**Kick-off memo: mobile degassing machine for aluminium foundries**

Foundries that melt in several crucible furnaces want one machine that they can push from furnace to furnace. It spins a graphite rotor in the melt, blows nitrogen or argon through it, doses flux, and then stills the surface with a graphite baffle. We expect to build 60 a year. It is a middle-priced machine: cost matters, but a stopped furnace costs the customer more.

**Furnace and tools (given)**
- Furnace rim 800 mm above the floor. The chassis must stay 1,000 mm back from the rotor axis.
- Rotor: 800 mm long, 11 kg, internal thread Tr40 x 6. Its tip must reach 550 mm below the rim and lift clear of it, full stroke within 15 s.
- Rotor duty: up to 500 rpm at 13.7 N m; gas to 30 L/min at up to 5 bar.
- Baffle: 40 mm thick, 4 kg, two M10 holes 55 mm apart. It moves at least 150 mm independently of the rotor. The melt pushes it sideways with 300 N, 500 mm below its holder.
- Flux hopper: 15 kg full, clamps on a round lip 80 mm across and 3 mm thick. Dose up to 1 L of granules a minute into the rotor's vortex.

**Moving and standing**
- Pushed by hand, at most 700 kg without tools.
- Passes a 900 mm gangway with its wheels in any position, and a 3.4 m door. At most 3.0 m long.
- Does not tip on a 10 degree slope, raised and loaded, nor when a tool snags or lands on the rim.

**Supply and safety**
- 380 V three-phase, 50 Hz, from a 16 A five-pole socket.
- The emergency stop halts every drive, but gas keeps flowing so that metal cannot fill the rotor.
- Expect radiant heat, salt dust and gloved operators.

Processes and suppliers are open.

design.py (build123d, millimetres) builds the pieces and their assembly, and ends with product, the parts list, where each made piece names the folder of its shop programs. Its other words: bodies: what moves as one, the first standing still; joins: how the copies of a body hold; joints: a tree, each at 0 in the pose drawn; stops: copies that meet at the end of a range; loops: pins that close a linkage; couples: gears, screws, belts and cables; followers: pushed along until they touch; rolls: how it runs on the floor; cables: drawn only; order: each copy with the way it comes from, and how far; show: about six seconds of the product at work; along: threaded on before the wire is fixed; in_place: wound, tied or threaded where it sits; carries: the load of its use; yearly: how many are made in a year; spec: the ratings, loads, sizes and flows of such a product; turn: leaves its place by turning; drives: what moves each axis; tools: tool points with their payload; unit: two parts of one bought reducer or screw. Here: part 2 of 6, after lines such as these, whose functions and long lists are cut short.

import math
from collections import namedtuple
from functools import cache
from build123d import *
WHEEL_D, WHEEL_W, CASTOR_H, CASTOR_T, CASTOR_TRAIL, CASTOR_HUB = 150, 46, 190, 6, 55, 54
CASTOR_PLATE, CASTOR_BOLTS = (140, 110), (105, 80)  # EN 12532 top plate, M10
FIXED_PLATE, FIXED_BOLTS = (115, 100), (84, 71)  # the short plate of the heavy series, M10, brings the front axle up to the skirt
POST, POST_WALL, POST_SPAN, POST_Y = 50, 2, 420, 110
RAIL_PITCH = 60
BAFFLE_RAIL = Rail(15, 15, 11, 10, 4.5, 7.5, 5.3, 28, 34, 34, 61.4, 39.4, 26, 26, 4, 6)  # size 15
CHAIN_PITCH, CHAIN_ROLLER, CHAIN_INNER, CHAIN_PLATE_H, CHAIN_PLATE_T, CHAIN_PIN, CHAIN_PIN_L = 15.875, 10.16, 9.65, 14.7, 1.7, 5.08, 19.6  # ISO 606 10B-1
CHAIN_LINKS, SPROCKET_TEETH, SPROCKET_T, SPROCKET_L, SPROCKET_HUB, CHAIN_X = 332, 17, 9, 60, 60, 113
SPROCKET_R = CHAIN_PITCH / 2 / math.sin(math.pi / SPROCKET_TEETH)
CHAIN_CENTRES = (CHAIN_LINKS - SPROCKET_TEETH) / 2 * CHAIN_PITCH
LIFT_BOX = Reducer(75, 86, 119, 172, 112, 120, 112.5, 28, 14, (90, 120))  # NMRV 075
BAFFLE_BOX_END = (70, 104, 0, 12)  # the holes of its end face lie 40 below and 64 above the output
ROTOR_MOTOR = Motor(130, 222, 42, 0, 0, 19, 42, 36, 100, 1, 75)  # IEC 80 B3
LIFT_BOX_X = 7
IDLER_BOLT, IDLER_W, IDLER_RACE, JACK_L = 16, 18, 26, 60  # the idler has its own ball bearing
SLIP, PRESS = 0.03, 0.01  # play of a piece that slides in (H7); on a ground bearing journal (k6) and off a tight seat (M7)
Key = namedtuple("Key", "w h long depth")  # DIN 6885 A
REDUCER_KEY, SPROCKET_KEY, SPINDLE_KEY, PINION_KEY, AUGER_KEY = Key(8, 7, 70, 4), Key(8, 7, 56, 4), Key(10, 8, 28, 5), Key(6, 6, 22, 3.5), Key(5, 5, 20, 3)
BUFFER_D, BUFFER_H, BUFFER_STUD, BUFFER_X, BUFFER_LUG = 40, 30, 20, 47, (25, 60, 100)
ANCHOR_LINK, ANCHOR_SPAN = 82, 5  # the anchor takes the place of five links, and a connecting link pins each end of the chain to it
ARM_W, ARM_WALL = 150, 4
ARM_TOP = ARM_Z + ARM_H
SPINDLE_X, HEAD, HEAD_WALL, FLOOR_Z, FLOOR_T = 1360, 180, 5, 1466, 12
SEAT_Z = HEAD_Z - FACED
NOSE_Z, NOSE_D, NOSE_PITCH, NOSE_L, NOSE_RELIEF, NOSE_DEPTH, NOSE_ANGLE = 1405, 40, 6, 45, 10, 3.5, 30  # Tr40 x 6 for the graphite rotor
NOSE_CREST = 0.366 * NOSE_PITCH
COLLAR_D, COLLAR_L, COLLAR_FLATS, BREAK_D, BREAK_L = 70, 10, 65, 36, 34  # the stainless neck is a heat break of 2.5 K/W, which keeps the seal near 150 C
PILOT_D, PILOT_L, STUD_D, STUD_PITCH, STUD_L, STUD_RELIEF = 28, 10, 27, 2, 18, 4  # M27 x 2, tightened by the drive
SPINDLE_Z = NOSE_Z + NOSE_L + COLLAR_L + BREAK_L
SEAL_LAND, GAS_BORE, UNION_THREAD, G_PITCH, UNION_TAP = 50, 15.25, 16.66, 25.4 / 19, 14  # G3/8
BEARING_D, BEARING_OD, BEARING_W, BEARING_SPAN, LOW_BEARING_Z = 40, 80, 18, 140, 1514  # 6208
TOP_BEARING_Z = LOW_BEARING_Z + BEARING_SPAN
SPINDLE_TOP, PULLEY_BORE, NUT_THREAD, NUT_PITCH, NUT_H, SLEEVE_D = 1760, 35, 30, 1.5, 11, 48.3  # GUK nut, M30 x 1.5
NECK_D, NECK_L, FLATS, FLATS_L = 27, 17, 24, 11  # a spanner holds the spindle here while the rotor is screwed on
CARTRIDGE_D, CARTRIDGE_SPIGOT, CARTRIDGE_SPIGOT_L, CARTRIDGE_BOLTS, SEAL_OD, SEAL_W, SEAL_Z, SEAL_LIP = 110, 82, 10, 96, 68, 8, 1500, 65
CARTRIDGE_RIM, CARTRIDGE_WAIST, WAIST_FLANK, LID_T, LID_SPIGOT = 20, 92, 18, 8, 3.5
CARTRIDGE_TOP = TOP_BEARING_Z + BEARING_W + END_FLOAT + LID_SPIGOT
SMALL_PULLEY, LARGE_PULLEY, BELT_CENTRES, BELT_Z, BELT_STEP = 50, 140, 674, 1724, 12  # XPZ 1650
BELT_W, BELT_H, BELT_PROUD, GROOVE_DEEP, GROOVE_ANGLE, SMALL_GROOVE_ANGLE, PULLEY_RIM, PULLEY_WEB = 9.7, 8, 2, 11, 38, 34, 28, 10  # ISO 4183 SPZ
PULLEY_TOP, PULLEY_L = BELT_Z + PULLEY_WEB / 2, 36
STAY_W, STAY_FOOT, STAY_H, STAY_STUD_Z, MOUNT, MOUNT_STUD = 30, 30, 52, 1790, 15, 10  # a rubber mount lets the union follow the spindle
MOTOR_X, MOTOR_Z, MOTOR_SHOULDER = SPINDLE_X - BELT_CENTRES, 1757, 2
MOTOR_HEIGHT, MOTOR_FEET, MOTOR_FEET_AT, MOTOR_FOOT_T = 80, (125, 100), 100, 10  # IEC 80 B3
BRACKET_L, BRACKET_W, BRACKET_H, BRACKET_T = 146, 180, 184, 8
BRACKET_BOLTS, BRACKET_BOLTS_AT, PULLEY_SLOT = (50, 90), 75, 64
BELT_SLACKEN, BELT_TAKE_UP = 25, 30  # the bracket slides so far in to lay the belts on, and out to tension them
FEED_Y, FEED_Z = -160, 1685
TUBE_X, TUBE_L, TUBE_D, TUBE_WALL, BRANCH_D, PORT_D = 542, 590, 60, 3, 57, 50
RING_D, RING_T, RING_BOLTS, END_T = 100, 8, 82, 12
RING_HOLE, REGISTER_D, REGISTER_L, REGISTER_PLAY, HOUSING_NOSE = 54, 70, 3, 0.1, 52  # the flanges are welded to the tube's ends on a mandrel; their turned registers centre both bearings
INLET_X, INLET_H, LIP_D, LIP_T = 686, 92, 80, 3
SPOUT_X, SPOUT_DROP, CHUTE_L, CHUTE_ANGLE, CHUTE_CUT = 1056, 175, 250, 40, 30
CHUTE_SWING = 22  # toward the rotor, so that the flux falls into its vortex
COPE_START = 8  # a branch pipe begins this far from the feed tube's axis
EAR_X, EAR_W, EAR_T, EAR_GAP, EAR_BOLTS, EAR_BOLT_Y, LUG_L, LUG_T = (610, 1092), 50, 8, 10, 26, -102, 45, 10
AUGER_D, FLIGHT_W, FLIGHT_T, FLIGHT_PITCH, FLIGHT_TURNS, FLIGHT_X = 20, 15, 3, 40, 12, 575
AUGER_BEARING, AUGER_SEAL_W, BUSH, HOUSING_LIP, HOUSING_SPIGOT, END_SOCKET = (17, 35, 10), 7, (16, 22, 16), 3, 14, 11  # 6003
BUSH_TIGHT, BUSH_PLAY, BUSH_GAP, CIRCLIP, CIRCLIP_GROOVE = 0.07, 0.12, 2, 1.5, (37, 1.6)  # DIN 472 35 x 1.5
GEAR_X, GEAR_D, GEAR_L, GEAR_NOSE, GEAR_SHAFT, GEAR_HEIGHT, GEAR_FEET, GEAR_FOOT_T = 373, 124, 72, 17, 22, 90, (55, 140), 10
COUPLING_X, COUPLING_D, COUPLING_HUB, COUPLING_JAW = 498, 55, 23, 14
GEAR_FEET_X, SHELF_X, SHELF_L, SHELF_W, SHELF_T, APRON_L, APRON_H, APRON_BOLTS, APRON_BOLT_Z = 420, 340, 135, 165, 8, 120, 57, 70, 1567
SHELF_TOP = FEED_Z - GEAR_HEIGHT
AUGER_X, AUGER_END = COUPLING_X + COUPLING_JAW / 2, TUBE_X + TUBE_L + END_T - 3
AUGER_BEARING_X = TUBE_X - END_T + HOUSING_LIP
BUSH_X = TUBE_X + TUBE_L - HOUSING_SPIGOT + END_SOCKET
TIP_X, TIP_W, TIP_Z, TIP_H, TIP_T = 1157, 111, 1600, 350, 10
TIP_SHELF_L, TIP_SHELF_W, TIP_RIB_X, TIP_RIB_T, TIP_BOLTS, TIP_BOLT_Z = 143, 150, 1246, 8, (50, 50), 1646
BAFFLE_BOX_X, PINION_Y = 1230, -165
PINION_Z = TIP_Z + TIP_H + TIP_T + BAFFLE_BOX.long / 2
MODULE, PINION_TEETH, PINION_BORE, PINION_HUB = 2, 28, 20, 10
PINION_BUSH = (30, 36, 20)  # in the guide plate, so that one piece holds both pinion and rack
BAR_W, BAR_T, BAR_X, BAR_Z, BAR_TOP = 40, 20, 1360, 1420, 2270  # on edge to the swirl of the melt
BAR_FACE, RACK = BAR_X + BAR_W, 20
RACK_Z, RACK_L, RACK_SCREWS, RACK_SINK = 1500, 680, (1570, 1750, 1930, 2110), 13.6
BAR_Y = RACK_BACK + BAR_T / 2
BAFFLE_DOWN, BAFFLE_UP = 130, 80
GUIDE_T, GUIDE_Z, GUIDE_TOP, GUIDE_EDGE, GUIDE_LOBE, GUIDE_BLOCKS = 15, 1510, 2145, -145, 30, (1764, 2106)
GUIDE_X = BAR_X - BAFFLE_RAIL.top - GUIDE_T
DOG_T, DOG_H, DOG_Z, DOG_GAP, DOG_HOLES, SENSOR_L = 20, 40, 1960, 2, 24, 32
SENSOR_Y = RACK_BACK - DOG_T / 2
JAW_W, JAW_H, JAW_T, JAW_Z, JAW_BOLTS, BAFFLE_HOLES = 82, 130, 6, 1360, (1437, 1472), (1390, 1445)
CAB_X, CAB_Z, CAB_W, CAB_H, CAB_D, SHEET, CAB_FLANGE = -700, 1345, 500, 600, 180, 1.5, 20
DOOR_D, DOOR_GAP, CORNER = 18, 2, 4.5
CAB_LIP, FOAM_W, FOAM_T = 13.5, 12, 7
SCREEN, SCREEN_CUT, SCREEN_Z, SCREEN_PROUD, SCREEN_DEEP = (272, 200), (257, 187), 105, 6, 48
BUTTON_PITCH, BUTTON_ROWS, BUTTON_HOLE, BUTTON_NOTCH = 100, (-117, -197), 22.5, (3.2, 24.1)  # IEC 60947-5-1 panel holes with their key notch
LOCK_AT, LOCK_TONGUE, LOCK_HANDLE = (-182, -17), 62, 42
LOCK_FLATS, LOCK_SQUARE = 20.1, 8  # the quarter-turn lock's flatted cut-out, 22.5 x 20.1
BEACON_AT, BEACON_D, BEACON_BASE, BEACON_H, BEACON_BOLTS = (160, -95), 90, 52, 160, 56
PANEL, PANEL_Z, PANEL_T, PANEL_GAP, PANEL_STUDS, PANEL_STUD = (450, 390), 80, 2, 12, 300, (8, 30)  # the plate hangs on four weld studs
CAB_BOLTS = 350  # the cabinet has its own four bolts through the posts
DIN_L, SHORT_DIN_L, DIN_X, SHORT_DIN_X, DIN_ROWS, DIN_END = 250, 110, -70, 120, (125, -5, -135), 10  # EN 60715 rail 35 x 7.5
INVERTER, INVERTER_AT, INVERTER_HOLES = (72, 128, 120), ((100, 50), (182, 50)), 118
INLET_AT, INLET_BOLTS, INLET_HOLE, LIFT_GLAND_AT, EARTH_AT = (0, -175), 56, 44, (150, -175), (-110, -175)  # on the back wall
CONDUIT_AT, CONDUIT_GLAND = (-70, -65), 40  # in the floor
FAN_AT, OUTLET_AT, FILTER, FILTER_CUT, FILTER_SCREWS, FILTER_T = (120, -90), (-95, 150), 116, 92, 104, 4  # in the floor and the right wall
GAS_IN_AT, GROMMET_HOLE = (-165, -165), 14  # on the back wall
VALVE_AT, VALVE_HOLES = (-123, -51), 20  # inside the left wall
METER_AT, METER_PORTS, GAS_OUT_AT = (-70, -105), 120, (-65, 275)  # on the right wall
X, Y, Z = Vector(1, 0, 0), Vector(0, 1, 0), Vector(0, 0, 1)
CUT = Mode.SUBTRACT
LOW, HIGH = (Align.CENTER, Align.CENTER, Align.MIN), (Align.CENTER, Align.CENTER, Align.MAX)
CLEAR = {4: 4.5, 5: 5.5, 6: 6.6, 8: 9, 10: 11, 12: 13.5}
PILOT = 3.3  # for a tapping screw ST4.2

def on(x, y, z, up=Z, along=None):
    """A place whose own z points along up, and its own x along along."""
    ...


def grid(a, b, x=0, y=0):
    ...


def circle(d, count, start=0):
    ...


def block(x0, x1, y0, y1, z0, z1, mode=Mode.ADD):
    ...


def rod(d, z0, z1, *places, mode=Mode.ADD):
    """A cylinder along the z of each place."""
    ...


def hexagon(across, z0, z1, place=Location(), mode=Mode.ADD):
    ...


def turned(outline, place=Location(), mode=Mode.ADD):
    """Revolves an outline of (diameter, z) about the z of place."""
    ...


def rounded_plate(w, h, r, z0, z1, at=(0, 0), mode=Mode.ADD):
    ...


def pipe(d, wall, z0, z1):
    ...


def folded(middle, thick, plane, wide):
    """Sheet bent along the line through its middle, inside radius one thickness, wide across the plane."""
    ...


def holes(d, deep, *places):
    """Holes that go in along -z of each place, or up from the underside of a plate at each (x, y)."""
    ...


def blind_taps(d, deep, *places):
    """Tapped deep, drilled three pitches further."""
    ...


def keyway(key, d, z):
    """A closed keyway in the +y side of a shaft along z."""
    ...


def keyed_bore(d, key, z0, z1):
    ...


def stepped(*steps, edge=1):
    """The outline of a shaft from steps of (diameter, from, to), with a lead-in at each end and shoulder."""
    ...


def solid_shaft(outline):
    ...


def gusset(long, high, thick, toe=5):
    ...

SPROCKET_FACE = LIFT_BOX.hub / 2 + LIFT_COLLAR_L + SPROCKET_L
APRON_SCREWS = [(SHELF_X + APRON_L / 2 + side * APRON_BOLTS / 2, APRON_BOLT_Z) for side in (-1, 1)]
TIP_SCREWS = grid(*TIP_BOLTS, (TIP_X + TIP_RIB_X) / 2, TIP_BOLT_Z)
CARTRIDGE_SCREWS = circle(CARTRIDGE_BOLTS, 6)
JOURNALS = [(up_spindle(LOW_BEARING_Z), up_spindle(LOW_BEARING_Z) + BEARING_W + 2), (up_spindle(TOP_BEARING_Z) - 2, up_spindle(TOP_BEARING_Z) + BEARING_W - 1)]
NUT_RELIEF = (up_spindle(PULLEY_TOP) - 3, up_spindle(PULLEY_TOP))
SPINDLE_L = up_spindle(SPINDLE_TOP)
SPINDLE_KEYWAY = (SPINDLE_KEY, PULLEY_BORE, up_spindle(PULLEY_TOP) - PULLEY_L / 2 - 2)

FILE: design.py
SPINDLE_BODY = [(SEAL_LAND - 2, 0), (SEAL_LAND, 1), (SEAL_LAND, JOURNALS[0][0] - 2), (SEAL_LAND - 1.5, JOURNALS[0][0]),
                (BEARING_D + PRESS, JOURNALS[0][0]), (BEARING_D + PRESS, JOURNALS[0][1]), (BEARING_D - 1, JOURNALS[0][1] + 2), (BEARING_D - 1, JOURNALS[1][0] - 2),
                (BEARING_D + PRESS, JOURNALS[1][0]), (BEARING_D + PRESS, JOURNALS[1][1] - 1), (BEARING_D - 2, JOURNALS[1][1]), (PULLEY_BORE - SLIP, JOURNALS[1][1]),
                (PULLEY_BORE - SLIP, NUT_RELIEF[0] - 0.5), (PULLEY_BORE - 1, NUT_RELIEF[0]), (NUT_THREAD - 2.4, NUT_RELIEF[0]), (NUT_THREAD - 2.4, NUT_RELIEF[1]),
                (NUT_THREAD, NUT_RELIEF[1]), (NUT_THREAD, SPINDLE_L - NECK_L - 1.5), (NECK_D, SPINDLE_L - NECK_L), (NECK_D, SPINDLE_L - 0.5), (NECK_D - 1, SPINDLE_L)]
SOCKET_TAP = PILOT_L + STUD_L + 2 * STUD_PITCH
SOCKET_FLOOR = SOCKET_TAP + 2 * STUD_PITCH
SOCKET = [(PILOT_D + 1, 0), (PILOT_D, 0.5), (PILOT_D, PILOT_L + 1), (STUD_D, PILOT_L + 1.5), (STUD_D, SOCKET_TAP), (STUD_D - STUD_PITCH, SOCKET_TAP), (STUD_D - STUD_PITCH, SOCKET_FLOOR)]


def spanner_flats(across, z0, z1):
    for side in (-1, 1):
        block(-across, across, side * across / 2, side * across, z0, z1, CUT)


def make_spindle():
    with BuildPart() as spindle:
        solid_shaft(SPINDLE_BODY)
        turned([(0, 0), *SOCKET, (0, SOCKET_FLOOR)], mode=CUT)
        rod(GAS_BORE, 0, SPINDLE_L, mode=CUT)
        rod(UNION_THREAD, SPINDLE_L - UNION_TAP, SPINDLE_L, mode=CUT)
        keyway(*SPINDLE_KEYWAY)
        spanner_flats(FLATS, SPINDLE_L - FLATS_L, SPINDLE_L)
    return spindle.part


# The rotor coupling has its origin at the tip of the rotor's thread; it is renewed without opening the bearings.
NOSE_ROOT = NOSE_D - 2 * NOSE_DEPTH
COLLAR_TOP, BREAK_TOP = NOSE_L + COLLAR_L, SPINDLE_Z - NOSE_Z
STUD_Z = BREAK_TOP + PILOT_L
COUPLING_NOSE = [(NOSE_ROOT - 1, 0), (NOSE_D, 4), (NOSE_D, NOSE_L - NOSE_RELIEF), (NOSE_ROOT - 1, NOSE_L - NOSE_RELIEF), (NOSE_ROOT - 1, NOSE_L),
                 (COLLAR_D - 2, NOSE_L), (COLLAR_D, NOSE_L + 1)]
COUPLING_NECK = [(COLLAR_D, COLLAR_TOP - 1), (COLLAR_D - 2, COLLAR_TOP), (BREAK_D + 6, COLLAR_TOP), (BREAK_D, COLLAR_TOP + 3), (BREAK_D, BREAK_TOP), (PILOT_D - SLIP, BREAK_TOP),
                 (PILOT_D - SLIP, STUD_Z - 0.5), (PILOT_D - 1, STUD_Z), (STUD_D - 3, STUD_Z), (STUD_D - 3, STUD_Z + STUD_RELIEF), (STUD_D, STUD_Z + STUD_RELIEF),
                 (STUD_D, STUD_Z + STUD_L - 1.5), (STUD_D - 3, STUD_Z + STUD_L)]
GROOVE_TOP = NOSE_PITCH - NOSE_CREST
GROOVE_ROOT = GROOVE_TOP - 2 * NOSE_DEPTH * math.tan(math.radians(NOSE_ANGLE / 2))


def make_rotor_coupling():
    flare = GROOVE_TOP / 2 + 0.5 * math.tan(math.radians(NOSE_ANGLE / 2))
    with BuildPart(mode=Mode.PRIVATE) as groove:  # one turn of the trapezoidal thread
        with BuildLine() as path:
            Helix(NOSE_PITCH, NOSE_PITCH, NOSE_D / 2)
        with BuildSketch(Plane.XZ):
            Polygon((NOSE_ROOT / 2, -GROOVE_ROOT / 2), (NOSE_D / 2 + 0.5, -flare), (NOSE_D / 2 + 0.5, flare), (NOSE_ROOT / 2, GROOVE_ROOT / 2), align=None)
        sweep(path=path.wire(), is_frenet=True)
    with BuildPart() as coupling:
        solid_shaft(COUPLING_NOSE + COUPLING_NECK)
        for turn in range(-1, 7):
            with Locations(Location((0, 0, turn * NOSE_PITCH), (0, 0, 45))):
                add(groove.part, mode=CUT)
        rod(GAS_BORE, 0, STUD_Z + STUD_L, mode=CUT)
        spanner_flats(COLLAR_FLATS, NOSE_L, COLLAR_TOP)
    return coupling.part


# The cartridge's origin is its shoulder on the head's floor.
CARTRIDGE_L, CARTRIDGE_SEAT, SEAL_SEAT = CARTRIDGE_TOP - SEAT_Z, LOW_BEARING_Z - SEAT_Z, SEAL_Z + SEAL_W - SEAT_Z
CARTRIDGE_OUT = stepped((CARTRIDGE_SPIGOT - SLIP, -CARTRIDGE_SPIGOT_L, 0), (CARTRIDGE_D, 0, CARTRIDGE_L))
WAIST = [(CARTRIDGE_D, CARTRIDGE_RIM), (CARTRIDGE_WAIST, CARTRIDGE_RIM + WAIST_FLANK), (CARTRIDGE_WAIST, CARTRIDGE_L - CARTRIDGE_RIM - WAIST_FLANK), (CARTRIDGE_D, CARTRIDGE_L - CARTRIDGE_RIM)]
CARTRIDGE_IN = [(BEARING_OD + 2, CARTRIDGE_L), (BEARING_OD + SLIP, CARTRIDGE_L - 1), (BEARING_OD + SLIP, CARTRIDGE_SEAT), (SEAL_LIP, CARTRIDGE_SEAT),
                (SEAL_LIP, SEAL_SEAT), (SEAL_OD, SEAL_SEAT), (SEAL_OD, 1 - CARTRIDGE_SPIGOT_L), (SEAL_OD + 2, -CARTRIDGE_SPIGOT_L)]
LID_OUT = stepped((BEARING_OD - 0.1, -LID_SPIGOT, 0), (CARTRIDGE_D, 0, LID_T), edge=0.5)
LID_IN = [(SLEEVE_D + 1, LID_T), (SLEEVE_D + 1, -1), (SEAL_OD + 2, -1), (SEAL_OD + 2, -LID_SPIGOT)]
BEARING_SLEEVE = (BEARING_D + 0.2, BEARING_SPAN - BEARING_W)
PULLEY_SLEEVE = (PULLEY_BORE + 0.2, PULLEY_TOP - PULLEY_L - TOP_BEARING_Z - BEARING_W)


def make_cartridge():
    with BuildPart() as cartridge:
        turned(CARTRIDGE_OUT + CARTRIDGE_IN)
        turned(WAIST, mode=CUT)
        blind_taps(6, 15, *[on(x, y, 0, -Z) for x, y in CARTRIDGE_SCREWS], *[on(x, y, CARTRIDGE_L) for x, y in CARTRIDGE_SCREWS])
    return cartridge.part


def make_bearing_cap():
    with BuildPart() as cap:
        turned(LID_OUT + LID_IN)
        holes(CLEAR[6], LID_T, *CARTRIDGE_SCREWS)
    return cap.part


def sleeve_outline(bore, long):
    return stepped((SLEEVE_D, 0, long), edge=0.5), [(bore + 1, long), (bore, long - 0.5), (bore, 0.5), (bore + 1, 0)]


def make_bearing_sleeve():
    with BuildPart() as sleeve:
        turned(sum(sleeve_outline(*BEARING_SLEEVE), []))
    return sleeve.part


def make_pulley_sleeve():
    with BuildPart() as sleeve:
        turned(sum(sleeve_outline(*PULLEY_SLEEVE), []))
    return sleeve.part


# ================================================================ the three motor brackets
MOTOR_SCREWS = grid(*MOTOR_FEET, 0, MOTOR_Z + MOTOR_FEET_AT)
GEAR_SCREWS = grid(*GEAR_FEET, GEAR_FEET_X, FEED_Y)
BAFFLE_BOX_SCREWS = [(BAFFLE_BOX_X + x, PINION_Y + y) for x, y in grid(*BAFFLE_BOX_END)]
APRON_Z = SHELF_TOP - SHELF_T - APRON_H


def make_motor_base():
    with BuildPart() as base:
        block(-BRACKET_L, 0, -BRACKET_W / 2, BRACKET_W / 2, 0, BRACKET_T)
        with BuildSketch():  # slots to tension the belts
            with Locations(*[((BELT_TAKE_UP - BELT_SLACKEN) / 2 - BRACKET_BOLTS_AT, side * BRACKET_BOLTS[1] / 2) for side in (-1, 1)]):
                SlotCenterToCenter(BRACKET_BOLTS[0] + BELT_SLACKEN + BELT_TAKE_UP, CLEAR[8])
        extrude(amount=BRACKET_T, mode=CUT)
    return base.part


def make_motor_plate():
    with BuildPart() as wall:
        block(-BRACKET_W / 2, BRACKET_W / 2, 0, BRACKET_H, 0, BRACKET_T)
        holes(CLEAR[8], BRACKET_T, *[(y, z - ARM_TOP - BRACKET_T) for y, z in MOTOR_SCREWS])
    return wall.part


@cache
def make_motor_gusset():
    with BuildPart() as rib:
        gusset(BRACKET_L - BRACKET_T, BRACKET_H, BRACKET_T, 3)
    return rib.part


def make_feeder_shelf():
    with BuildPart() as shelf:
        block(0, SHELF_L, -SHELF_W, 0, 0, SHELF_T)
        holes(8, SHELF_T, *[(x - SHELF_X, y + ARM_W / 2) for x, y in GEAR_SCREWS])
    return shelf.part


def make_feeder_apron():
    with BuildPart() as apron:
        block(0, APRON_L, 0, APRON_H, 0, SHELF_T)
        holes(CLEAR[8], SHELF_T, *[(x - SHELF_X, z - APRON_Z) for x, z in APRON_SCREWS])
    return apron.part


def make_feeder_rib():
    with BuildPart() as rib:
        gusset(100, APRON_H - 17, SHELF_T, 3)
    return rib.part


def make_tip_plate():
    with BuildPart() as wall:
        block(0, TIP_W, 0, TIP_H, 0, TIP_T)
        holes(CLEAR[10], TIP_T, *[(x - TIP_X, z - TIP_Z) for x, z in TIP_SCREWS])  # wide for M8, so that the reducer lines up on its shaft
    return wall.part


def make_tip_shelf():
    with BuildPart() as shelf:
        block(0, TIP_SHELF_L, -TIP_SHELF_W, 0, 0, TIP_T)
        holes(CLEAR[10], TIP_T, *[(x - TIP_X, y + ARM_W / 2) for x, y in BAFFLE_BOX_SCREWS])  # likewise
    return shelf.part


def make_tip_rib():
    with BuildPart() as rib:
        gusset(TIP_SHELF_W - TIP_T - 5, TIP_H - 15, TIP_RIB_T, 3)
    return rib.part


# ================================================================ flux feeder
RING_SCREWS = circle(RING_BOLTS, 4, 45)
EAR_L = -ARM_W / 2 - EAR_GAP - FEED_Y - TUBE_D / 2


def make_feed_tube():
    """Its z runs along the arm, its y up."""
    with BuildPart() as tube:
        pipe(TUBE_D, TUBE_WALL, RING_T, TUBE_L - RING_T)
        holes(PORT_D, TUBE_D / 2, on(0, TUBE_D / 2, INLET_X - TUBE_X, Y), on(0, -TUBE_D / 2, SPOUT_X - TUBE_X, -Y))
    return tube.part


def branch(long):
    """A pipe along z, coped to the feed tube, whose axis is its x."""
    pipe(BRANCH_D, TUBE_WALL, COPE_START, long)
    rod(TUBE_D, -TUBE_D, TUBE_D, on(0, 0, 0, X), mode=CUT)


def mitre(z, angle, keep, swing=0):
    split(bisect_by=Plane((0, 0, z), z_dir=Z.rotate(Axis.Y, -angle).rotate(Axis.Z, -swing)), keep=keep)


def make_inlet_pipe():
    with BuildPart() as inlet:
        branch(INLET_H)
    return inlet.part


def make_inlet_lip():  # the hopper's clamp grips it, and the hopper closes it to the hand
    with BuildPart() as lip:
        rod(LIP_D, 0, LIP_T)
        holes(BRANCH_D - 2 * TUBE_WALL, LIP_T, (0, 0))
    return lip.part


def make_spout():
    with BuildPart() as spout:
        branch(SPOUT_DROP + BRANCH_D)
        mitre(SPOUT_DROP, -CHUTE_ANGLE / 2, Keep.BOTTOM, CHUTE_SWING)
    return spout.part


def make_chute():
    with BuildPart() as chute:
        pipe(BRANCH_D, TUBE_WALL, -BRANCH_D, CHUTE_L + BRANCH_D)
        mitre(0, CHUTE_ANGLE / 2, Keep.TOP)
        mitre(CHUTE_L, -CHUTE_CUT, Keep.BOTTOM)
    return chute.part


RING_OUT = stepped((RING_D, 0, RING_T), edge=0.5)
RING_IN = [(RING_HOLE, RING_T), (RING_HOLE, REGISTER_L), (REGISTER_D, REGISTER_L), (REGISTER_D, 0.5), (REGISTER_D + 1, 0)]


@cache
def make_tube_flange():
    with BuildPart() as flange:
        turned(RING_OUT + RING_IN)
        holes(6, RING_T, *RING_SCREWS)
    return flange.part


@cache
def make_tube_ear():
    with BuildPart() as ear:
        block(-EAR_W / 2, EAR_W / 2, 0, EAR_L, 0, EAR_T)
        holes(CLEAR[6], EAR_T, *[(side * EAR_BOLTS / 2, EAR_BOLT_Y - FEED_Y - TUBE_D / 2) for side in (-1, 1)])
    return ear.part


# Both end housings have their origin on the flange's face, with the spigot toward +z.
HOUSING_OUT = stepped((RING_D, -END_T, 0), (REGISTER_D - REGISTER_PLAY, 0, REGISTER_L - 0.5), (HOUSING_NOSE, REGISTER_L - 0.5, HOUSING_SPIGOT), edge=0.5)
HOUSING_IN = [(AUGER_BEARING[1] + 1.5, HOUSING_SPIGOT), (AUGER_BEARING[1] - PRESS, HOUSING_SPIGOT - 0.75), (AUGER_BEARING[1] - PRESS, HOUSING_LIP - END_T),
              (AUGER_BEARING[1] - 5, HOUSING_LIP - END_T), (AUGER_BEARING[1] - 5, -END_T)]
END_IN = [*HOUSING_IN[:2], (AUGER_BEARING[1] - PRESS, HOUSING_SPIGOT - END_SOCKET), (BUSH[1] + 1, HOUSING_SPIGOT - END_SOCKET), (BUSH[1], HOUSING_SPIGOT - END_SOCKET - 0.5), (BUSH[1], -END_T)]
BUSH_FLANGE = 3
AUGER_SHAFT = stepped((AUGER_BEARING[0] - SLIP, 0, AUGER_BEARING_X - 4 - AUGER_X), (AUGER_BEARING[0] + PRESS, AUGER_BEARING_X - 3 - AUGER_X, AUGER_BEARING_X + AUGER_BEARING[2] - AUGER_X),
                      (AUGER_D, AUGER_BEARING_X + AUGER_BEARING[2] - AUGER_X, BUSH_X - BUSH_FLANGE - BUSH_GAP - AUGER_X), (BUSH[0] - BUSH_PLAY, BUSH_X - BUSH_FLANGE - BUSH_GAP - AUGER_X, AUGER_END - AUGER_X), edge=0.5)
CIRCLIP_Z = HOUSING_LIP - END_T + AUGER_BEARING[2]
AUGER_KEYWAY = (AUGER_KEY, AUGER_BEARING[0], COUPLING_HUB / 2)


def make_feed_housing():
    with BuildPart() as housing:
        turned(HOUSING_OUT + HOUSING_IN)
        rod(CIRCLIP_GROOVE[0], CIRCLIP_Z, CIRCLIP_Z + CIRCLIP_GROOVE[1], mode=CUT)
        holes(CLEAR[6], END_T, *[on(x, y, 0) for x, y in RING_SCREWS])
    return housing.part


def make_feed_end_cap():
    with BuildPart() as cap:
        turned(HOUSING_OUT + END_IN)
        holes(CLEAR[6], END_T, *[on(x, y, 0) for x, y in RING_SCREWS])
    return cap.part


def make_auger_shaft():
    with BuildPart() as shaft:
        solid_shaft(AUGER_SHAFT)
        keyway(*AUGER_KEYWAY)
    return shaft.part


FLIGHT_R = (AUGER_D + 0.1 + FLIGHT_W) / 2


def make_flight(pitch, turns, left=False):  # cold-rolled helicoid flighting, as sold by the metre
    with BuildPart() as flight:
        with BuildLine() as path:
            Helix(pitch, turns * pitch, FLIGHT_R, lefthand=left)
        with BuildSketch(Plane.XZ):
            with Locations((FLIGHT_R, 0)):
                Rectangle(FLIGHT_W, FLIGHT_T)
        sweep(path=path.wire(), is_frenet=True)
    return flight.part


# ================================================================ baffle slide
BAFFLE_RAIL_Z = BAR_TOP - 2 * BAFFLE_RAIL.end - (BAFFLE_RAIL.holes - 1) * RAIL_PITCH
BAFFLE_RAIL_HOLES = [BAFFLE_RAIL_Z + BAFFLE_RAIL.end + k * RAIL_PITCH for k in range(BAFFLE_RAIL.holes)]
GUIDE_BLOCK_BOLTS = [at for z in GUIDE_BLOCKS for at in grid(BAFFLE_RAIL.pitch_w, BAFFLE_RAIL.pitch_l, BAR_Y, z)]
STOP_HEAD = 13
STOP_Z = (DOG_Z - DOG_H / 2 - BAFFLE_DOWN - STOP_HEAD / 2, DOG_Z + DOG_H / 2 + BAFFLE_UP + STOP_HEAD / 2)
SENSOR_Z = (STOP_Z[0] + 28, STOP_Z[1] - 28)
DOG_SCREW_Z = (DOG_Z - DOG_HOLES / 2, DOG_Z + DOG_HOLES / 2)
DOG_X, DOG_END = GUIDE_X + GUIDE_T + DOG_GAP, BAR_FACE - RACK - DOG_GAP
DOG_SCREW_X = (BAR_X + DOG_END) / 2


def make_baffle_bar():
    """Its +x face is flush with the rack's."""
    with BuildPart() as bar:
        Box(BAR_W, BAR_T, BAR_TOP - BAR_Z, align=LOW)
        blind_taps(4, 8, *[on(-BAR_W / 2, 0, z - BAR_Z, -X) for z in BAFFLE_RAIL_HOLES])
        holes(CLEAR[8], BAR_T, *[on(DOG_SCREW_X - BAR_X - BAR_W / 2, BAR_T / 2, z - BAR_Z, Y) for z in DOG_SCREW_Z])
        holes(CLEAR[8], BAR_W, *[on(-BAR_W / 2, 0, z - BAR_Z, -X) for z in JAW_BOLTS])
        with Locations(*[on((BAR_W - RACK) / 2, BAR_T / 2, z - BAR_Z, Y) for z in RACK_SCREWS]):
            CounterSinkHole(CLEAR[6] / 2, RACK_SINK / 2, counter_sink_angle=90)
    return bar.part


GUIDE_BORE = (PINION_Y - GUIDE_EDGE, PINION_Z - GUIDE_Z)


def make_guide_plate():
    """Welded on edge to the side of the head, and clear of everything that lifts out of it."""
    across, up = GUIDE_BORE
    with BuildPart() as guide:
        with BuildSketch():
            Rectangle(-HEAD / 2 - GUIDE_EDGE, GUIDE_TOP - GUIDE_Z, align=(Align.MIN, Align.MIN))
            with Locations((across / 2, up)):
                SlotCenterToCenter(-across, 2 * GUIDE_LOBE)
        extrude(amount=GUIDE_T)
        holes(PINION_BUSH[1], GUIDE_T, GUIDE_BORE)
        holes(CLEAR[4], GUIDE_T, *[(y - GUIDE_EDGE, z - GUIDE_Z) for y, z in GUIDE_BLOCK_BOLTS])
        holes(8, GUIDE_T, *[(SENSOR_Y - GUIDE_EDGE, z - GUIDE_Z) for z in STOP_Z])
        holes(12, GUIDE_T, *[(SENSOR_Y - GUIDE_EDGE, z - GUIDE_Z) for z in SENSOR_Z])
    return guide.part


def make_baffle_dog():
    with BuildPart() as dog:
        Box(DOG_H, DOG_T, DOG_END - DOG_X, align=LOW)
        holes(8, DOG_T, *[on(side * DOG_HOLES / 2, DOG_T / 2, DOG_END - DOG_SCREW_X, Y) for side in (-1, 1)])
    return dog.part


@cache
def make_baffle_jaw():  # the pair grips a graphite baffle 40 thick
    with BuildPart() as jaw:
        rounded_plate(JAW_W, JAW_H, 3, 0, JAW_T, (BAR_T / 2 - JAW_W / 2, JAW_H / 2))
        holes(CLEAR[8], JAW_T, *[(0, z - JAW_Z) for z in JAW_BOLTS])
        holes(CLEAR[10], JAW_T, *[(BAR_T / 2 - JAW_W + 22, z - JAW_Z) for z in BAFFLE_HOLES])
    return jaw.part


# ================================================================ cabinet; its pieces have the door's side at -y or +z
BUTTONS = [((k - 1.5) * BUTTON_PITCH, z) for z in BUTTON_ROWS for k in range(4)]
PANEL_HOLES, CAB_HOLES = grid(POST_SPAN, PANEL_STUDS), grid(POST_SPAN, CAB_BOLTS, 0, PANEL_Z)
DIN_PLACES = [*[(DIN_X, z, DIN_L) for z in DIN_ROWS], (SHORT_DIN_X, DIN_ROWS[-1], SHORT_DIN_L)]
DIN_HOLES = [(x + side * (long / 2 - DIN_END), z) for x, z, long in DIN_PLACES for side in (-1, 1)]
INVERTER_SCREWS = [(x, z + side * INVERTER_HOLES / 2) for x, z in INVERTER_AT for side in (-1, 1)]
VALVE_SCREWS = [(VALVE_AT[0], VALVE_AT[1] + side * VALVE_HOLES / 2) for side in (-1, 1)]
METER_HOLES = [(METER_AT[0], METER_AT[1] + side * METER_PORTS / 2) for side in (-1, 1)]
BEACON_SCREWS = [(BEACON_AT[0] + x, BEACON_AT[1] + y) for x, y in circle(BEACON_BOLTS, 3, 90)]
INLET_SCREWS = grid(INLET_BOLTS, INLET_BOLTS, *INLET_AT)
OPENING_X, OPENING_Z = CAB_W / 2 - CAB_FLANGE, CAB_H / 2 - CAB_FLANGE
SEAM = 0.5  # between the flanges of shell and lids; welded up and ground flush


def filter_opening(place):
    with Locations(place):
        Box(FILTER_CUT, FILTER_CUT, SHEET, align=HIGH, mode=CUT)
    holes(PILOT, SHEET, *[place * Pos(x, y) for x, y in grid(FILTER_SCREWS, FILTER_SCREWS)])


def make_cabinet_shell():
    side, lip, front = CAB_W / 2 - SHEET / 2, OPENING_X + SHEET / 2, SHEET / 2 - CAB_D
    half = [(side, -SHEET / 2), (side, front), (lip, front), (lip, -CAB_D - CAB_LIP)]
    with BuildPart() as shell:
        folded([(-x, y) for x, y in reversed(half)] + half, SHEET, Plane.XY, CAB_H - 2 * SHEET)
        for way in (-1, 1):
            block(-OPENING_X - CORNER, OPENING_X + CORNER, -CAB_D - CAB_LIP, -CAB_D / 2, way * (OPENING_Z + CORNER - SEAM), way * CAB_H, CUT)
        for d, places in ((CLEAR[8], CAB_HOLES), (INLET_HOLE, [INLET_AT]), (CLEAR[4], INLET_SCREWS), (25.4, [LIFT_GLAND_AT]), (GROMMET_HOLE, [GAS_IN_AT])):
            holes(d, SHEET, *[on(x, 0, z, Y) for x, z in places])
        holes(CLEAR[4], SHEET, *[on(-CAB_W / 2, y, z, -X) for y, z in VALVE_SCREWS])
        holes(16.5, SHEET, *[on(CAB_W / 2, y, z, X) for y, z in METER_HOLES])
        holes(GROMMET_HOLE, SHEET, on(CAB_W / 2, *GAS_OUT_AT, X))
        filter_opening(on(CAB_W / 2, *OUTLET_AT, X))
    return shell.part


def cabinet_lid(inward):
    """Roof or floor: its inner face lies on z = 0, and its front flange turns inward."""
    wide, middle, front, lip = OPENING_X + CORNER - SEAM, -inward * SHEET / 2, SHEET / 2 - CAB_D, inward * (CAB_FLANGE - 1.5 * SHEET)
    rounded_plate(CAB_W, CAB_D, 2 * SHEET, min(0, -inward * SHEET), max(0, -inward * SHEET), (0, -CAB_D / 2))
    block(-wide - SHEET, wide + SHEET, -CAB_D, CORNER - CAB_D, -SHEET, SHEET, CUT)
    folded([(2 * CORNER - CAB_D, middle), (front, middle), (front, lip), (-CAB_D - CAB_LIP, lip)], SHEET, Plane.YZ, 2 * wide)
    for side in (-1, 1):
        block(side * (OPENING_X - SEAM), side * CAB_W, -CAB_D - CAB_LIP, -CAB_D / 2, inward * (CAB_FLANGE - SHEET - CORNER), inward * CAB_FLANGE, CUT)


def make_cabinet_roof():
    with BuildPart() as roof:
        cabinet_lid(-1)
        holes(CLEAR[4], SHEET, *BEACON_SCREWS)
        holes(GROMMET_HOLE, SHEET, BEACON_AT)
    return roof.part


def make_cabinet_floor():
    with BuildPart() as floor:
        cabinet_lid(1)
        holes(CONDUIT_GLAND + 0.5, SHEET, on(*CONDUIT_AT, 0))
        filter_opening(on(*FAN_AT, 0))
    return floor.part


def keyed_holes(z0, z1, *places):
    wide, over_all = BUTTON_NOTCH
    rod(BUTTON_HOLE, z0, z1, *places, mode=CUT)
    for x, y in places:
        block(x - wide / 2, x + wide / 2, y, y + over_all - BUTTON_HOLE / 2, z0, z1, CUT)


def flatted(d, across, z0, z1, at=(0, 0), mode=Mode.ADD):
    with BuildSketch(Plane.XY.offset(z0)) as section:
        with Locations(at):
            Circle(d / 2)
            Rectangle(across, 2 * d, mode=Mode.INTERSECT)
    extrude(section.sketch, amount=z1 - z0, mode=mode)


def make_door():
    """Its outer face lies on z = 0."""
    with BuildPart() as door:
        for plane, across, along in ((Plane.XZ, CAB_W, CAB_H), (Plane.YZ, CAB_H, CAB_W)):
            edge = (across - SHEET) / 2
            folded([(-edge, -DOOR_D), (-edge, -SHEET / 2), (edge, -SHEET / 2), (edge, -DOOR_D)], SHEET, plane, along - 2 * CORNER)
        with Locations((0, SCREEN_Z)):
            Box(*SCREEN_CUT, SHEET, align=HIGH, mode=CUT)
        keyed_holes(-SHEET, 0, *BUTTONS)
        flatted(BUTTON_HOLE, LOCK_FLATS, -SHEET, 0, LOCK_AT, CUT)
    return door.part


def make_mounting_plate():
    with BuildPart() as panel:
        rounded_plate(*PANEL, 4, 0, PANEL_T)
        holes(CLEAR[8], PANEL_T, *PANEL_HOLES)
        holes(PILOT, PANEL_T, *DIN_HOLES, *INVERTER_SCREWS)
    return panel.part


# ================================================================ bought: fasteners
CAP_HEAD = {4: (7, 3), 5: (8.5, 4), 6: (10, 5), 8: (13, 6), 10: (16, 8), 12: (18, 10), 16: (24, 14)}
NUT = {6: (10, 5.2), 8: (13, 6.8), 16: (24, 14.8)}
NYLOC = {4: (7, 3.2, 5), 8: (13, 6.8, 9.2), 12: (18, 10.8, 14.4)}
WASHER = {4: (4.3, 9, 0.8), 6: (6.4, 12, 1.6), 8: (8.4, 16, 1.6), 12: (13, 24, 2.5), 16: (17, 30, 3)}  # ISO 7089
LOCKING = {6: (6.4, 10, 0.7), 8: (8.4, 13, 0.8), 10: (10.5, 16, 1), 16: (17, 24, 1.3)}  # DIN 9250, serrated


@cache
def make_screw(d, long):  # ISO 4762
    head, socket = CAP_HEAD[d]
    with BuildPart() as screw:
        turned([(0, -long), (d - 1, -long), (d, 0.5 - long), (d, 0), (head, 0), (head, 0.9 * d), (head - 0.2 * d, d), (0, d)])
        hexagon(socket, 0.45 * d, d, mode=CUT)
    return screw.part


def make_hex_bolt(d, long):  # ISO 4017, threaded to the head
    with BuildPart() as bolt:
        turned([(0, -long), (d - 1.2, -long), (d, 0.6 - long), (d, 0), (0, 0)])
        hexagon(NUT[d][0], 0, 0.66 * d)
    return bolt.part


@cache
def make_sunk_screw(d, long):  # ISO 10642
    with BuildPart() as screw:
        turned([(0, -long), (d - 1, -long), (d, 0.5 - long), (d, -0.62 * d), (2.24 * d, 0), (0, 0)])
        hexagon(2 * d / 3, -0.4 * d, 0, mode=CUT)
    return screw.part


@cache
def make_set_screw(d, long):  # ISO 4026
    with BuildPart() as screw:
        turned([(0, -long), (d - 1.6, -long), (d, 0.8 - long), (d, 0), (0, 0)])
        hexagon(d / 2, -d / 2, 0, mode=CUT)
    return screw.part


@cache
def make_nut(d, across=None, high=None):  # ISO 4032, or a thin panel nut
    across, high = (across, high) if across else NUT[d]
    with BuildPart() as nut:
        hexagon(across, 0, high)
        rod(d, 0, high, mode=CUT)
    return nut.part


@cache
def make_nyloc_nut(d):  # ISO 7040
    across, high, overall = NYLOC[d]
    with BuildPart() as nut:
        hexagon(across, 0, high)
        turned([(0, high), (0.94 * across, high), (0.8 * across, overall), (0, overall)])
        rod(d, 0, overall, mode=CUT)
    return nut.part

@cache
def make_tapping_screw():  # ST4.2 x 9.5, pan head
    with BuildPart() as screw:
        turned([(0, -9.5), (0.8, -9.5), (4.2, -6.1), (4.2, 0), (8, 0), (8, 2), (5.2, 3.5), (0, 3.5)])
        for wide, long in ((1, 4.4), (4.4, 1)):  # cross recess
            block(-wide / 2, wide / 2, -long / 2, long / 2, 1.5, 3.5, CUT)
    return screw.part


@cache
def make_weld_stud(d, long):  # ISO 13918 PT
    with BuildPart() as stud:
        solid_shaft([(d + 1.5, 0), (d + 1.5, 1), (d, 1), (d, long - 0.5), (d - 1, long)])
    return stud.part


@cache
def make_earth_lug():
    with BuildPart() as lug:
        pipe(11, 2.3, 0, 0.8)
        block(4, 10, -2.5, 2.5, 0, 0.8)
        rod(5.6, 8, 18, on(0, 0, 2.6, X))
        rod(4, 10, 18, on(0, 0, 2.6, X), mode=CUT)
    return lug.part


def make_circlip():
    d = CIRCLIP_GROOVE[0]
    with BuildPart() as clip:
        pipe(d, 3.4, 0, CIRCLIP)
        rod(5, 0, CIRCLIP, (-6, 14), (6, 14))
        rod(2.5, 0, CIRCLIP, (-6, 14), (6, 14), mode=CUT)
        block(-3.4, 3.4, 0, d, 0, CIRCLIP, CUT)
    return clip.part


def make_rubber_mount():
    with BuildPart() as mount:
        rod(MOUNT, 0, MOUNT)
        rod(4, -MOUNT_STUD, MOUNT + MOUNT_STUD)
    return mount.part


@cache
def make_ring(bore, d, thick):  # washers, spacers and plain rings
    with BuildPart() as ring:
        pipe(d, (d - bore) / 2, 0, thick)
    return ring.part


@cache
def make_key(key):  # it stands on its keyway's floor, along z
    with BuildPart() as part:
        with BuildSketch(Plane((0, 0, 0), x_dir=Z, z_dir=Y)):
            SlotOverall(key.long, key.w)
        extrude(amount=key.h)
    return part.part


@cache
def make_tube_plug():
    with BuildPart() as plug:
        rounded_plate(POST, POST, 2 * POST_WALL, 0, 4)
        rounded_plate(POST - 2 * POST_WALL, POST - 2 * POST_WALL, POST_WALL, -14, 0)
        rounded_plate(POST - 10, POST - 10, 2, -14, 0, mode=CUT)
    return plug.part


@cache
def make_buffer():
    with BuildPart() as buffer:
        rod(BUFFER_D, 0, BUFFER_H)
        fillet(buffer.edges().sort_by(Axis.Z)[-1], 2)
        rod(8, -BUFFER_STUD, 0)
    return buffer.part


# ================================================================ bought: castors; the plate's top is z = 0
AXLE_Z, LEG_END = WHEEL_D / 2 - CASTOR_H, 20
RACE_Z, SWIVEL_TOP = -CASTOR_T - 6, -CASTOR_T - 14


def castor_plate(size, bolts):
    rounded_plate(*size, 10, -CASTOR_T, 0)
    holes(CLEAR[10], CASTOR_T, *[on(x, y, 0) for x, y in grid(*bolts)])


def castor_legs(top, wide, x):
    for side in (-1, 1):
        with BuildSketch(Plane.XZ.offset(side * (CASTOR_HUB + CASTOR_T) / 2)) as leg:
            Polygon((-wide / 2, top), (x - LEG_END, AXLE_Z), (x + LEG_END, AXLE_Z), (wide / 2, top), align=None)
            with Locations((x, AXLE_Z)):
                Circle(LEG_END)
        extrude(leg.sketch, amount=CASTOR_T / 2, both=True)
        head, axle = Vector(0, top), Vector(x, AXLE_Z)
        with BuildSketch(Plane.XZ.offset(side * (CASTOR_HUB / 2 + CASTOR_T))) as rib:  # pressed into the leg
            SlotCenterPoint(head + (axle - head) * 0.45, head + (axle - head) * 0.7, 14)
        extrude(rib.sketch, amount=2, both=True, taper=30)
        hexagon(19, CASTOR_HUB / 2 + CASTOR_T, CASTOR_HUB / 2 + CASTOR_T + 8, on(x, 0, AXLE_Z, Y * side))
    rod(12, -CASTOR_HUB / 2, CASTOR_HUB / 2, on(x, 0, AXLE_Z, Y))


@cache
def make_fixed_fork():
    with BuildPart() as fork:
        castor_plate(FIXED_PLATE, FIXED_BOLTS)
        castor_legs(-CASTOR_T, 52, 0)
    return fork.part


@cache
def make_swivel_plate():
    with BuildPart() as top:
        castor_plate(CASTOR_PLATE, CASTOR_BOLTS)
        turned([(0, -CASTOR_T), (62, -CASTOR_T), (76, RACE_Z), (14, RACE_Z), (14, SWIVEL_TOP - CASTOR_T - 0.2), (22, SWIVEL_TOP - CASTOR_T - 0.2), (16, SWIVEL_TOP - CASTOR_T - 4), (0, SWIVEL_TOP - CASTOR_T - 4)])
    return top.part


@cache
def make_swivel_fork():
    with BuildPart() as fork:
        block(-43, 43, -CASTOR_HUB / 2 - CASTOR_T, CASTOR_HUB / 2 + CASTOR_T, SWIVEL_TOP - CASTOR_T, SWIVEL_TOP)
        turned([(0, SWIVEL_TOP), (84, SWIVEL_TOP), (76, RACE_Z - 0.2), (0, RACE_Z - 0.2)])
        rod(14.2, SWIVEL_TOP - CASTOR_T, 0, mode=CUT)
        castor_legs(SWIVEL_TOP - CASTOR_T, 86, -CASTOR_TRAIL)
    return fork.part


@cache
def make_brake_pedal():
    with BuildPart() as pedal:
        folded([(-43, SWIVEL_TOP - 2), (-85, SWIVEL_TOP - 10), (-115, SWIVEL_TOP - 34), (-135, SWIVEL_TOP - 40)], 3, Plane.XZ, CASTOR_HUB - 1)
        with BuildSketch(Plane.XZ.offset(CASTOR_HUB / 2 - 0.5), Plane.XZ.offset(3.5 - CASTOR_HUB / 2)):  # its sides hood the wheel
            Polygon((-62, SWIVEL_TOP - 5.6), (-62, SWIVEL_TOP - 28), (-105, SWIVEL_TOP - 46), (-114, SWIVEL_TOP - 33.2), (-85, SWIVEL_TOP - 10), align=None)
        extrude(amount=-3)
        block(-43, 0, -CASTOR_HUB, CASTOR_HUB, -CASTOR_H, 0, CUT)
    return pedal.part


@cache
def make_front_brake_pedal():  # it points forwards, where a boot reaches it from the side
    with BuildPart() as pedal:
        folded([(4, -20), (50, -22), (85, -32), (115, -54), (135, -60)], 3, Plane.XZ, 50)
        rod(8, -CASTOR_HUB / 2, CASTOR_HUB / 2, on(10, 0, -20, Y))  # its pivot, between the legs
    return pedal.part


@cache
def make_wheel():
    half = [(12.2, CASTOR_HUB / 2 - 0.2), (30, CASTOR_HUB / 2 - 0.2), (34, 12), (WHEEL_D - 34, 12), (WHEEL_D - 26, WHEEL_W / 2), (WHEEL_D, WHEEL_W / 2)]
    with BuildPart() as wheel:
        turned(half + [(d, -z) for d, z in reversed(half)])
        fillet(wheel.edges().filter_by(GeomType.CIRCLE).sort_by(SortBy.RADIUS)[-2:], 8)
    return wheel.part


# ================================================================ bought: rails, chain, belts, rack
def rail_section(r, play, z0, z1, mode=Mode.ADD):
    """A rail runs along z and stands on y = 0."""
    w, waist = r.w / 2 + play, 0.365 * r.w + play
    half = [(w, -play), (w, 0.45 * r.h), (waist, 0.58 * r.h), (waist, 0.68 * r.h), (w, 0.8 * r.h), (w, 0.95 * r.h + play), (w - 0.05 * r.h, r.h + play)]
    with BuildSketch(Plane.XY.offset(z0)) as section:
        Polygon(*half, *[(-x, y) for x, y in reversed(half)], align=None)
    extrude(section.sketch, amount=z1 - z0, mode=mode)


@cache
def make_rail(r):
    with BuildPart() as rail:
        rail_section(r, 0, 0, 2 * r.end + (r.holes - 1) * RAIL_PITCH)
        with Locations(*[on(0, r.h, r.end + k * RAIL_PITCH, Y) for k in range(r.holes)]):
            CounterBoreHole(r.hole / 2, r.head / 2, r.sink, r.h)
    return rail.part


@cache
def make_rail_block(r):
    with BuildPart() as runner:
        block(-r.body / 2, r.body / 2, 4.5, r.top, -r.steel_l / 2, r.steel_l / 2)
        block(-r.block_w / 2, r.block_w / 2, r.top - 10, r.top, -r.steel_l / 2, r.steel_l / 2)
        block(0.5 - r.body / 2, r.body / 2 - 0.5, 4.5, r.top - 1.5, -r.block_l / 2, r.block_l / 2)  # end caps
        rail_section(r, 0.1, -r.block_l, r.block_l, CUT)
        holes(r.thread, r.deep, *[on(x, r.top, z, Y) for x, z in grid(r.pitch_w, r.pitch_l)])
    return runner.part


def chain_pins():
    """The pins in turn, from the top sprocket at the origin down the near run (+y) to the idler on +x, and back."""
    run, step = CHAIN_CENTRES / CHAIN_PITCH, 360 / SPROCKET_TEETH
    half = [Vector(k * CHAIN_PITCH, SPROCKET_R) if k < run else Vector(CHAIN_CENTRES, 0) + Vector(0, SPROCKET_R).rotate(Axis.Z, (run - k) * step) for k in range(CHAIN_LINKS // 2)]
    return half + [Vector(CHAIN_CENTRES, 0) - pin for pin in half]


def make_roller_chain():
    ends, links = ((-CHAIN_PITCH / 2, 0), (CHAIN_PITCH / 2, 0)), []
    for gap in (CHAIN_INNER, CHAIN_INNER + 2 * CHAIN_PLATE_T):
        with BuildPart() as link:
            with BuildSketch(Plane.XY.offset(gap / 2), Plane.XY.offset(-gap / 2 - CHAIN_PLATE_T)):
                SlotCenterToCenter(CHAIN_PITCH, CHAIN_PLATE_H - 1.5 * len(links))
            extrude(amount=CHAIN_PLATE_T)
            if links:  # an outer link, with its riveted pin ends
                for side in (-1, 1):
                    rod(CHAIN_PIN, side * gap / 2, side * CHAIN_PIN_L / 2, *ends)
            else:
                rod(CHAIN_ROLLER, -gap / 2, gap / 2, *ends)
        links.append(link.part.solids())
    pins = chain_pins()
    places = [Location((p + q) / 2, (0, 0, math.degrees(math.atan2(q.Y - p.Y, q.X - p.X)))) for p, q in zip(pins, pins[1:] + pins[:1])]
    with BuildPart() as through:  # the pins of the two connecting links that pass through the anchor
        rod(CHAIN_PIN, -CHAIN_INNER / 2 - CHAIN_PLATE_T, CHAIN_INNER / 2 + CHAIN_PLATE_T, *[Pos(pins[k]) for k in (ANCHOR_LINK, ANCHOR_LINK + ANCHOR_SPAN)])
    first, *others = [solid.moved(place) for k, place in enumerate(places) if not 0 <= k - ANCHOR_LINK < ANCHOR_SPAN for solid in links[k % 2]] + through.part.solids()
    return first.fuse(*others, glue=True)


def sprocket_teeth():
    """A roller's seat lies on +y."""
    tip, seat = SPROCKET_R + 3.5, CHAIN_ROLLER / 2 + 0.15
    with BuildSketch(mode=Mode.PRIVATE) as gap:
        with Locations((SPROCKET_R, 0)):
            Circle(seat)
        Polygon((SPROCKET_R - 2.4, -4.6), (tip + 1, -8), (tip + 1, 8), (SPROCKET_R - 2.4, 4.6), align=None)
    with BuildSketch(Plane.XY.offset(-SPROCKET_T / 2)) as wheel:
        Circle(tip)
        with PolarLocations(0, SPROCKET_TEETH, 90):
            add(gap.sketch, mode=CUT)
    extrude(wheel.sketch, amount=SPROCKET_T)


def make_sprocket():
    face = LIFT_BOX_X + SPROCKET_FACE - CHAIN_X
    with BuildPart() as sprocket:
        sprocket_teeth()
        rod(SPROCKET_HUB, face - SPROCKET_L, face)
        keyed_bore(LIFT_BOX.bore, SPROCKET_KEY, -SPROCKET_L, SPROCKET_L)
    return sprocket.part


def make_idler():
    with BuildPart() as idler:
        sprocket_teeth()
        rod(46, -6, 6)
        rod(IDLER_RACE + 0.1, -IDLER_W, IDLER_W, mode=CUT)
        rod(IDLER_RACE + 6.1, -3.05, 3.05, mode=CUT)  # ball track
    return idler.part


def make_idler_race():
    with BuildPart() as race:
        rod(IDLER_RACE + 6, -3, 3)
        pipe(IDLER_RACE, (IDLER_RACE - IDLER_BOLT - 0.1) / 2, -IDLER_W / 2, IDLER_W / 2)
    return race.part


def v_section(d, z, deep, grow=0, angle=GROOVE_ANGLE):
    """A groove or belt on pitch diameter d, as (diameter, z)."""
    slope, top = math.tan(math.radians(angle / 2)), d + 2 * BELT_PROUD
    return [(top + 2 * grow, z - BELT_W / 2 - grow * slope), (top + 2 * grow, z + BELT_W / 2 + grow * slope), (top - 2 * deep, z + BELT_W / 2 - deep * slope), (top - 2 * deep, z - BELT_W / 2 + deep * slope)]


def pulley_rim(d, angle):
    rod(d + 2 * BELT_PROUD, -PULLEY_RIM / 2, PULLEY_RIM / 2)
    for side in (-1, 1):
        turned(v_section(d, side * BELT_STEP / 2, GROOVE_DEEP, 1, angle), mode=CUT)


MOTOR_KEY, MOTOR_TAP, SMALL_HUB, PULLEY_WASHER = Key(6, 6, 30, 3.5), 16, 45, (6.4, 25, 3)  # centre hole DIN 332 DS M6


def make_motor_pulley():  # an end screw draws it up against the shaft's shoulder
    top = MOTOR_Z - MOTOR_SHOULDER - BELT_Z
    with BuildPart() as pulley:
        pulley_rim(SMALL_PULLEY, SMALL_GROOVE_ANGLE)
        rod(SMALL_HUB, PULLEY_RIM / 2, top)
        keyed_bore(ROTOR_MOTOR.shaft, MOTOR_KEY, -PULLEY_RIM, top)
    return pulley.part


def make_spindle_pulley():  # its hub hangs from the web, so that the nut sinks into the rim
    with BuildPart() as pulley:
        pulley_rim(LARGE_PULLEY, GROOVE_ANGLE)
        for side in (-1, 1):
            turned([(0, side * PULLEY_WEB / 2), (110, side * PULLEY_WEB / 2), (112, side * PULLEY_RIM / 2), (0, side * PULLEY_RIM / 2)], mode=CUT)
        rod(60, PULLEY_WEB / 2 - PULLEY_L, 0)
        keyed_bore(PULLEY_BORE, SPINDLE_KEY, -PULLEY_L, PULLEY_L)
    return pulley.part


@cache
def make_belt():
    a = math.asin((SMALL_PULLEY - LARGE_PULLEY) / 2 / BELT_CENTRES)
    out = Vector(math.sin(a), math.cos(a))
    p, q = out * SMALL_PULLEY / 2, Vector(BELT_CENTRES, 0) + out * LARGE_PULLEY / 2
    with BuildPart() as belt:
        with BuildLine() as path:
            Line(p, q)
            ThreePointArc(q, (BELT_CENTRES + LARGE_PULLEY / 2, 0), (q.X, -q.Y))
            Line((q.X, -q.Y), (p.X, -p.Y))
            ThreePointArc((p.X, -p.Y), (-SMALL_PULLEY / 2, 0), p)
        with BuildSketch(Plane(p, x_dir=out, z_dir=q - p)):
            Polygon(*[(d / 2, z) for d, z in v_section(0, 0, BELT_H)], align=None)
        sweep(path=path.wire())
    return belt.part


PRESSURE_ANGLE, BACKLASH = math.radians(20), 0.15


def make_pinion():
    """A tooth points along +y."""
    r = MODULE * PINION_TEETH / 2
    base, root = r * math.cos(PRESSURE_ANGLE), r - 1.25 * MODULE

    def flank(radius, side, tooth):
        t = math.acos(min(base / radius, 1))
        half = (math.pi * MODULE / 2 - BACKLASH) / 2 / r + math.tan(PRESSURE_ANGLE) - PRESSURE_ANGLE - math.tan(t) + t
        angle = math.pi / 2 + 2 * math.pi * tooth / PINION_TEETH + side * half
        return radius * math.cos(angle), radius * math.sin(angle)

    with BuildPart() as pinion:
        with BuildSketch(Plane.XY.offset(-RACK)):
            with BuildLine():
                for k in range(PINION_TEETH):
                    ThreePointArc(flank(base, -1, k), flank(r, -1, k), flank(r + MODULE, -1, k))
                    Line(flank(r + MODULE, -1, k), flank(r + MODULE, 1, k))
                    ThreePointArc(flank(r + MODULE, 1, k), flank(r, 1, k), flank(base, 1, k))
                    Polyline(flank(base, 1, k), flank(root, 1, k), flank(root, -1, k + 1), flank(base, -1, k + 1))
            make_face()
        extrude(amount=RACK, dir=Z)
        rod(42, -RACK - PINION_HUB, -RACK)
        keyed_bore(PINION_BORE, PINION_KEY, -2 * RACK, 0)
    return pinion.part
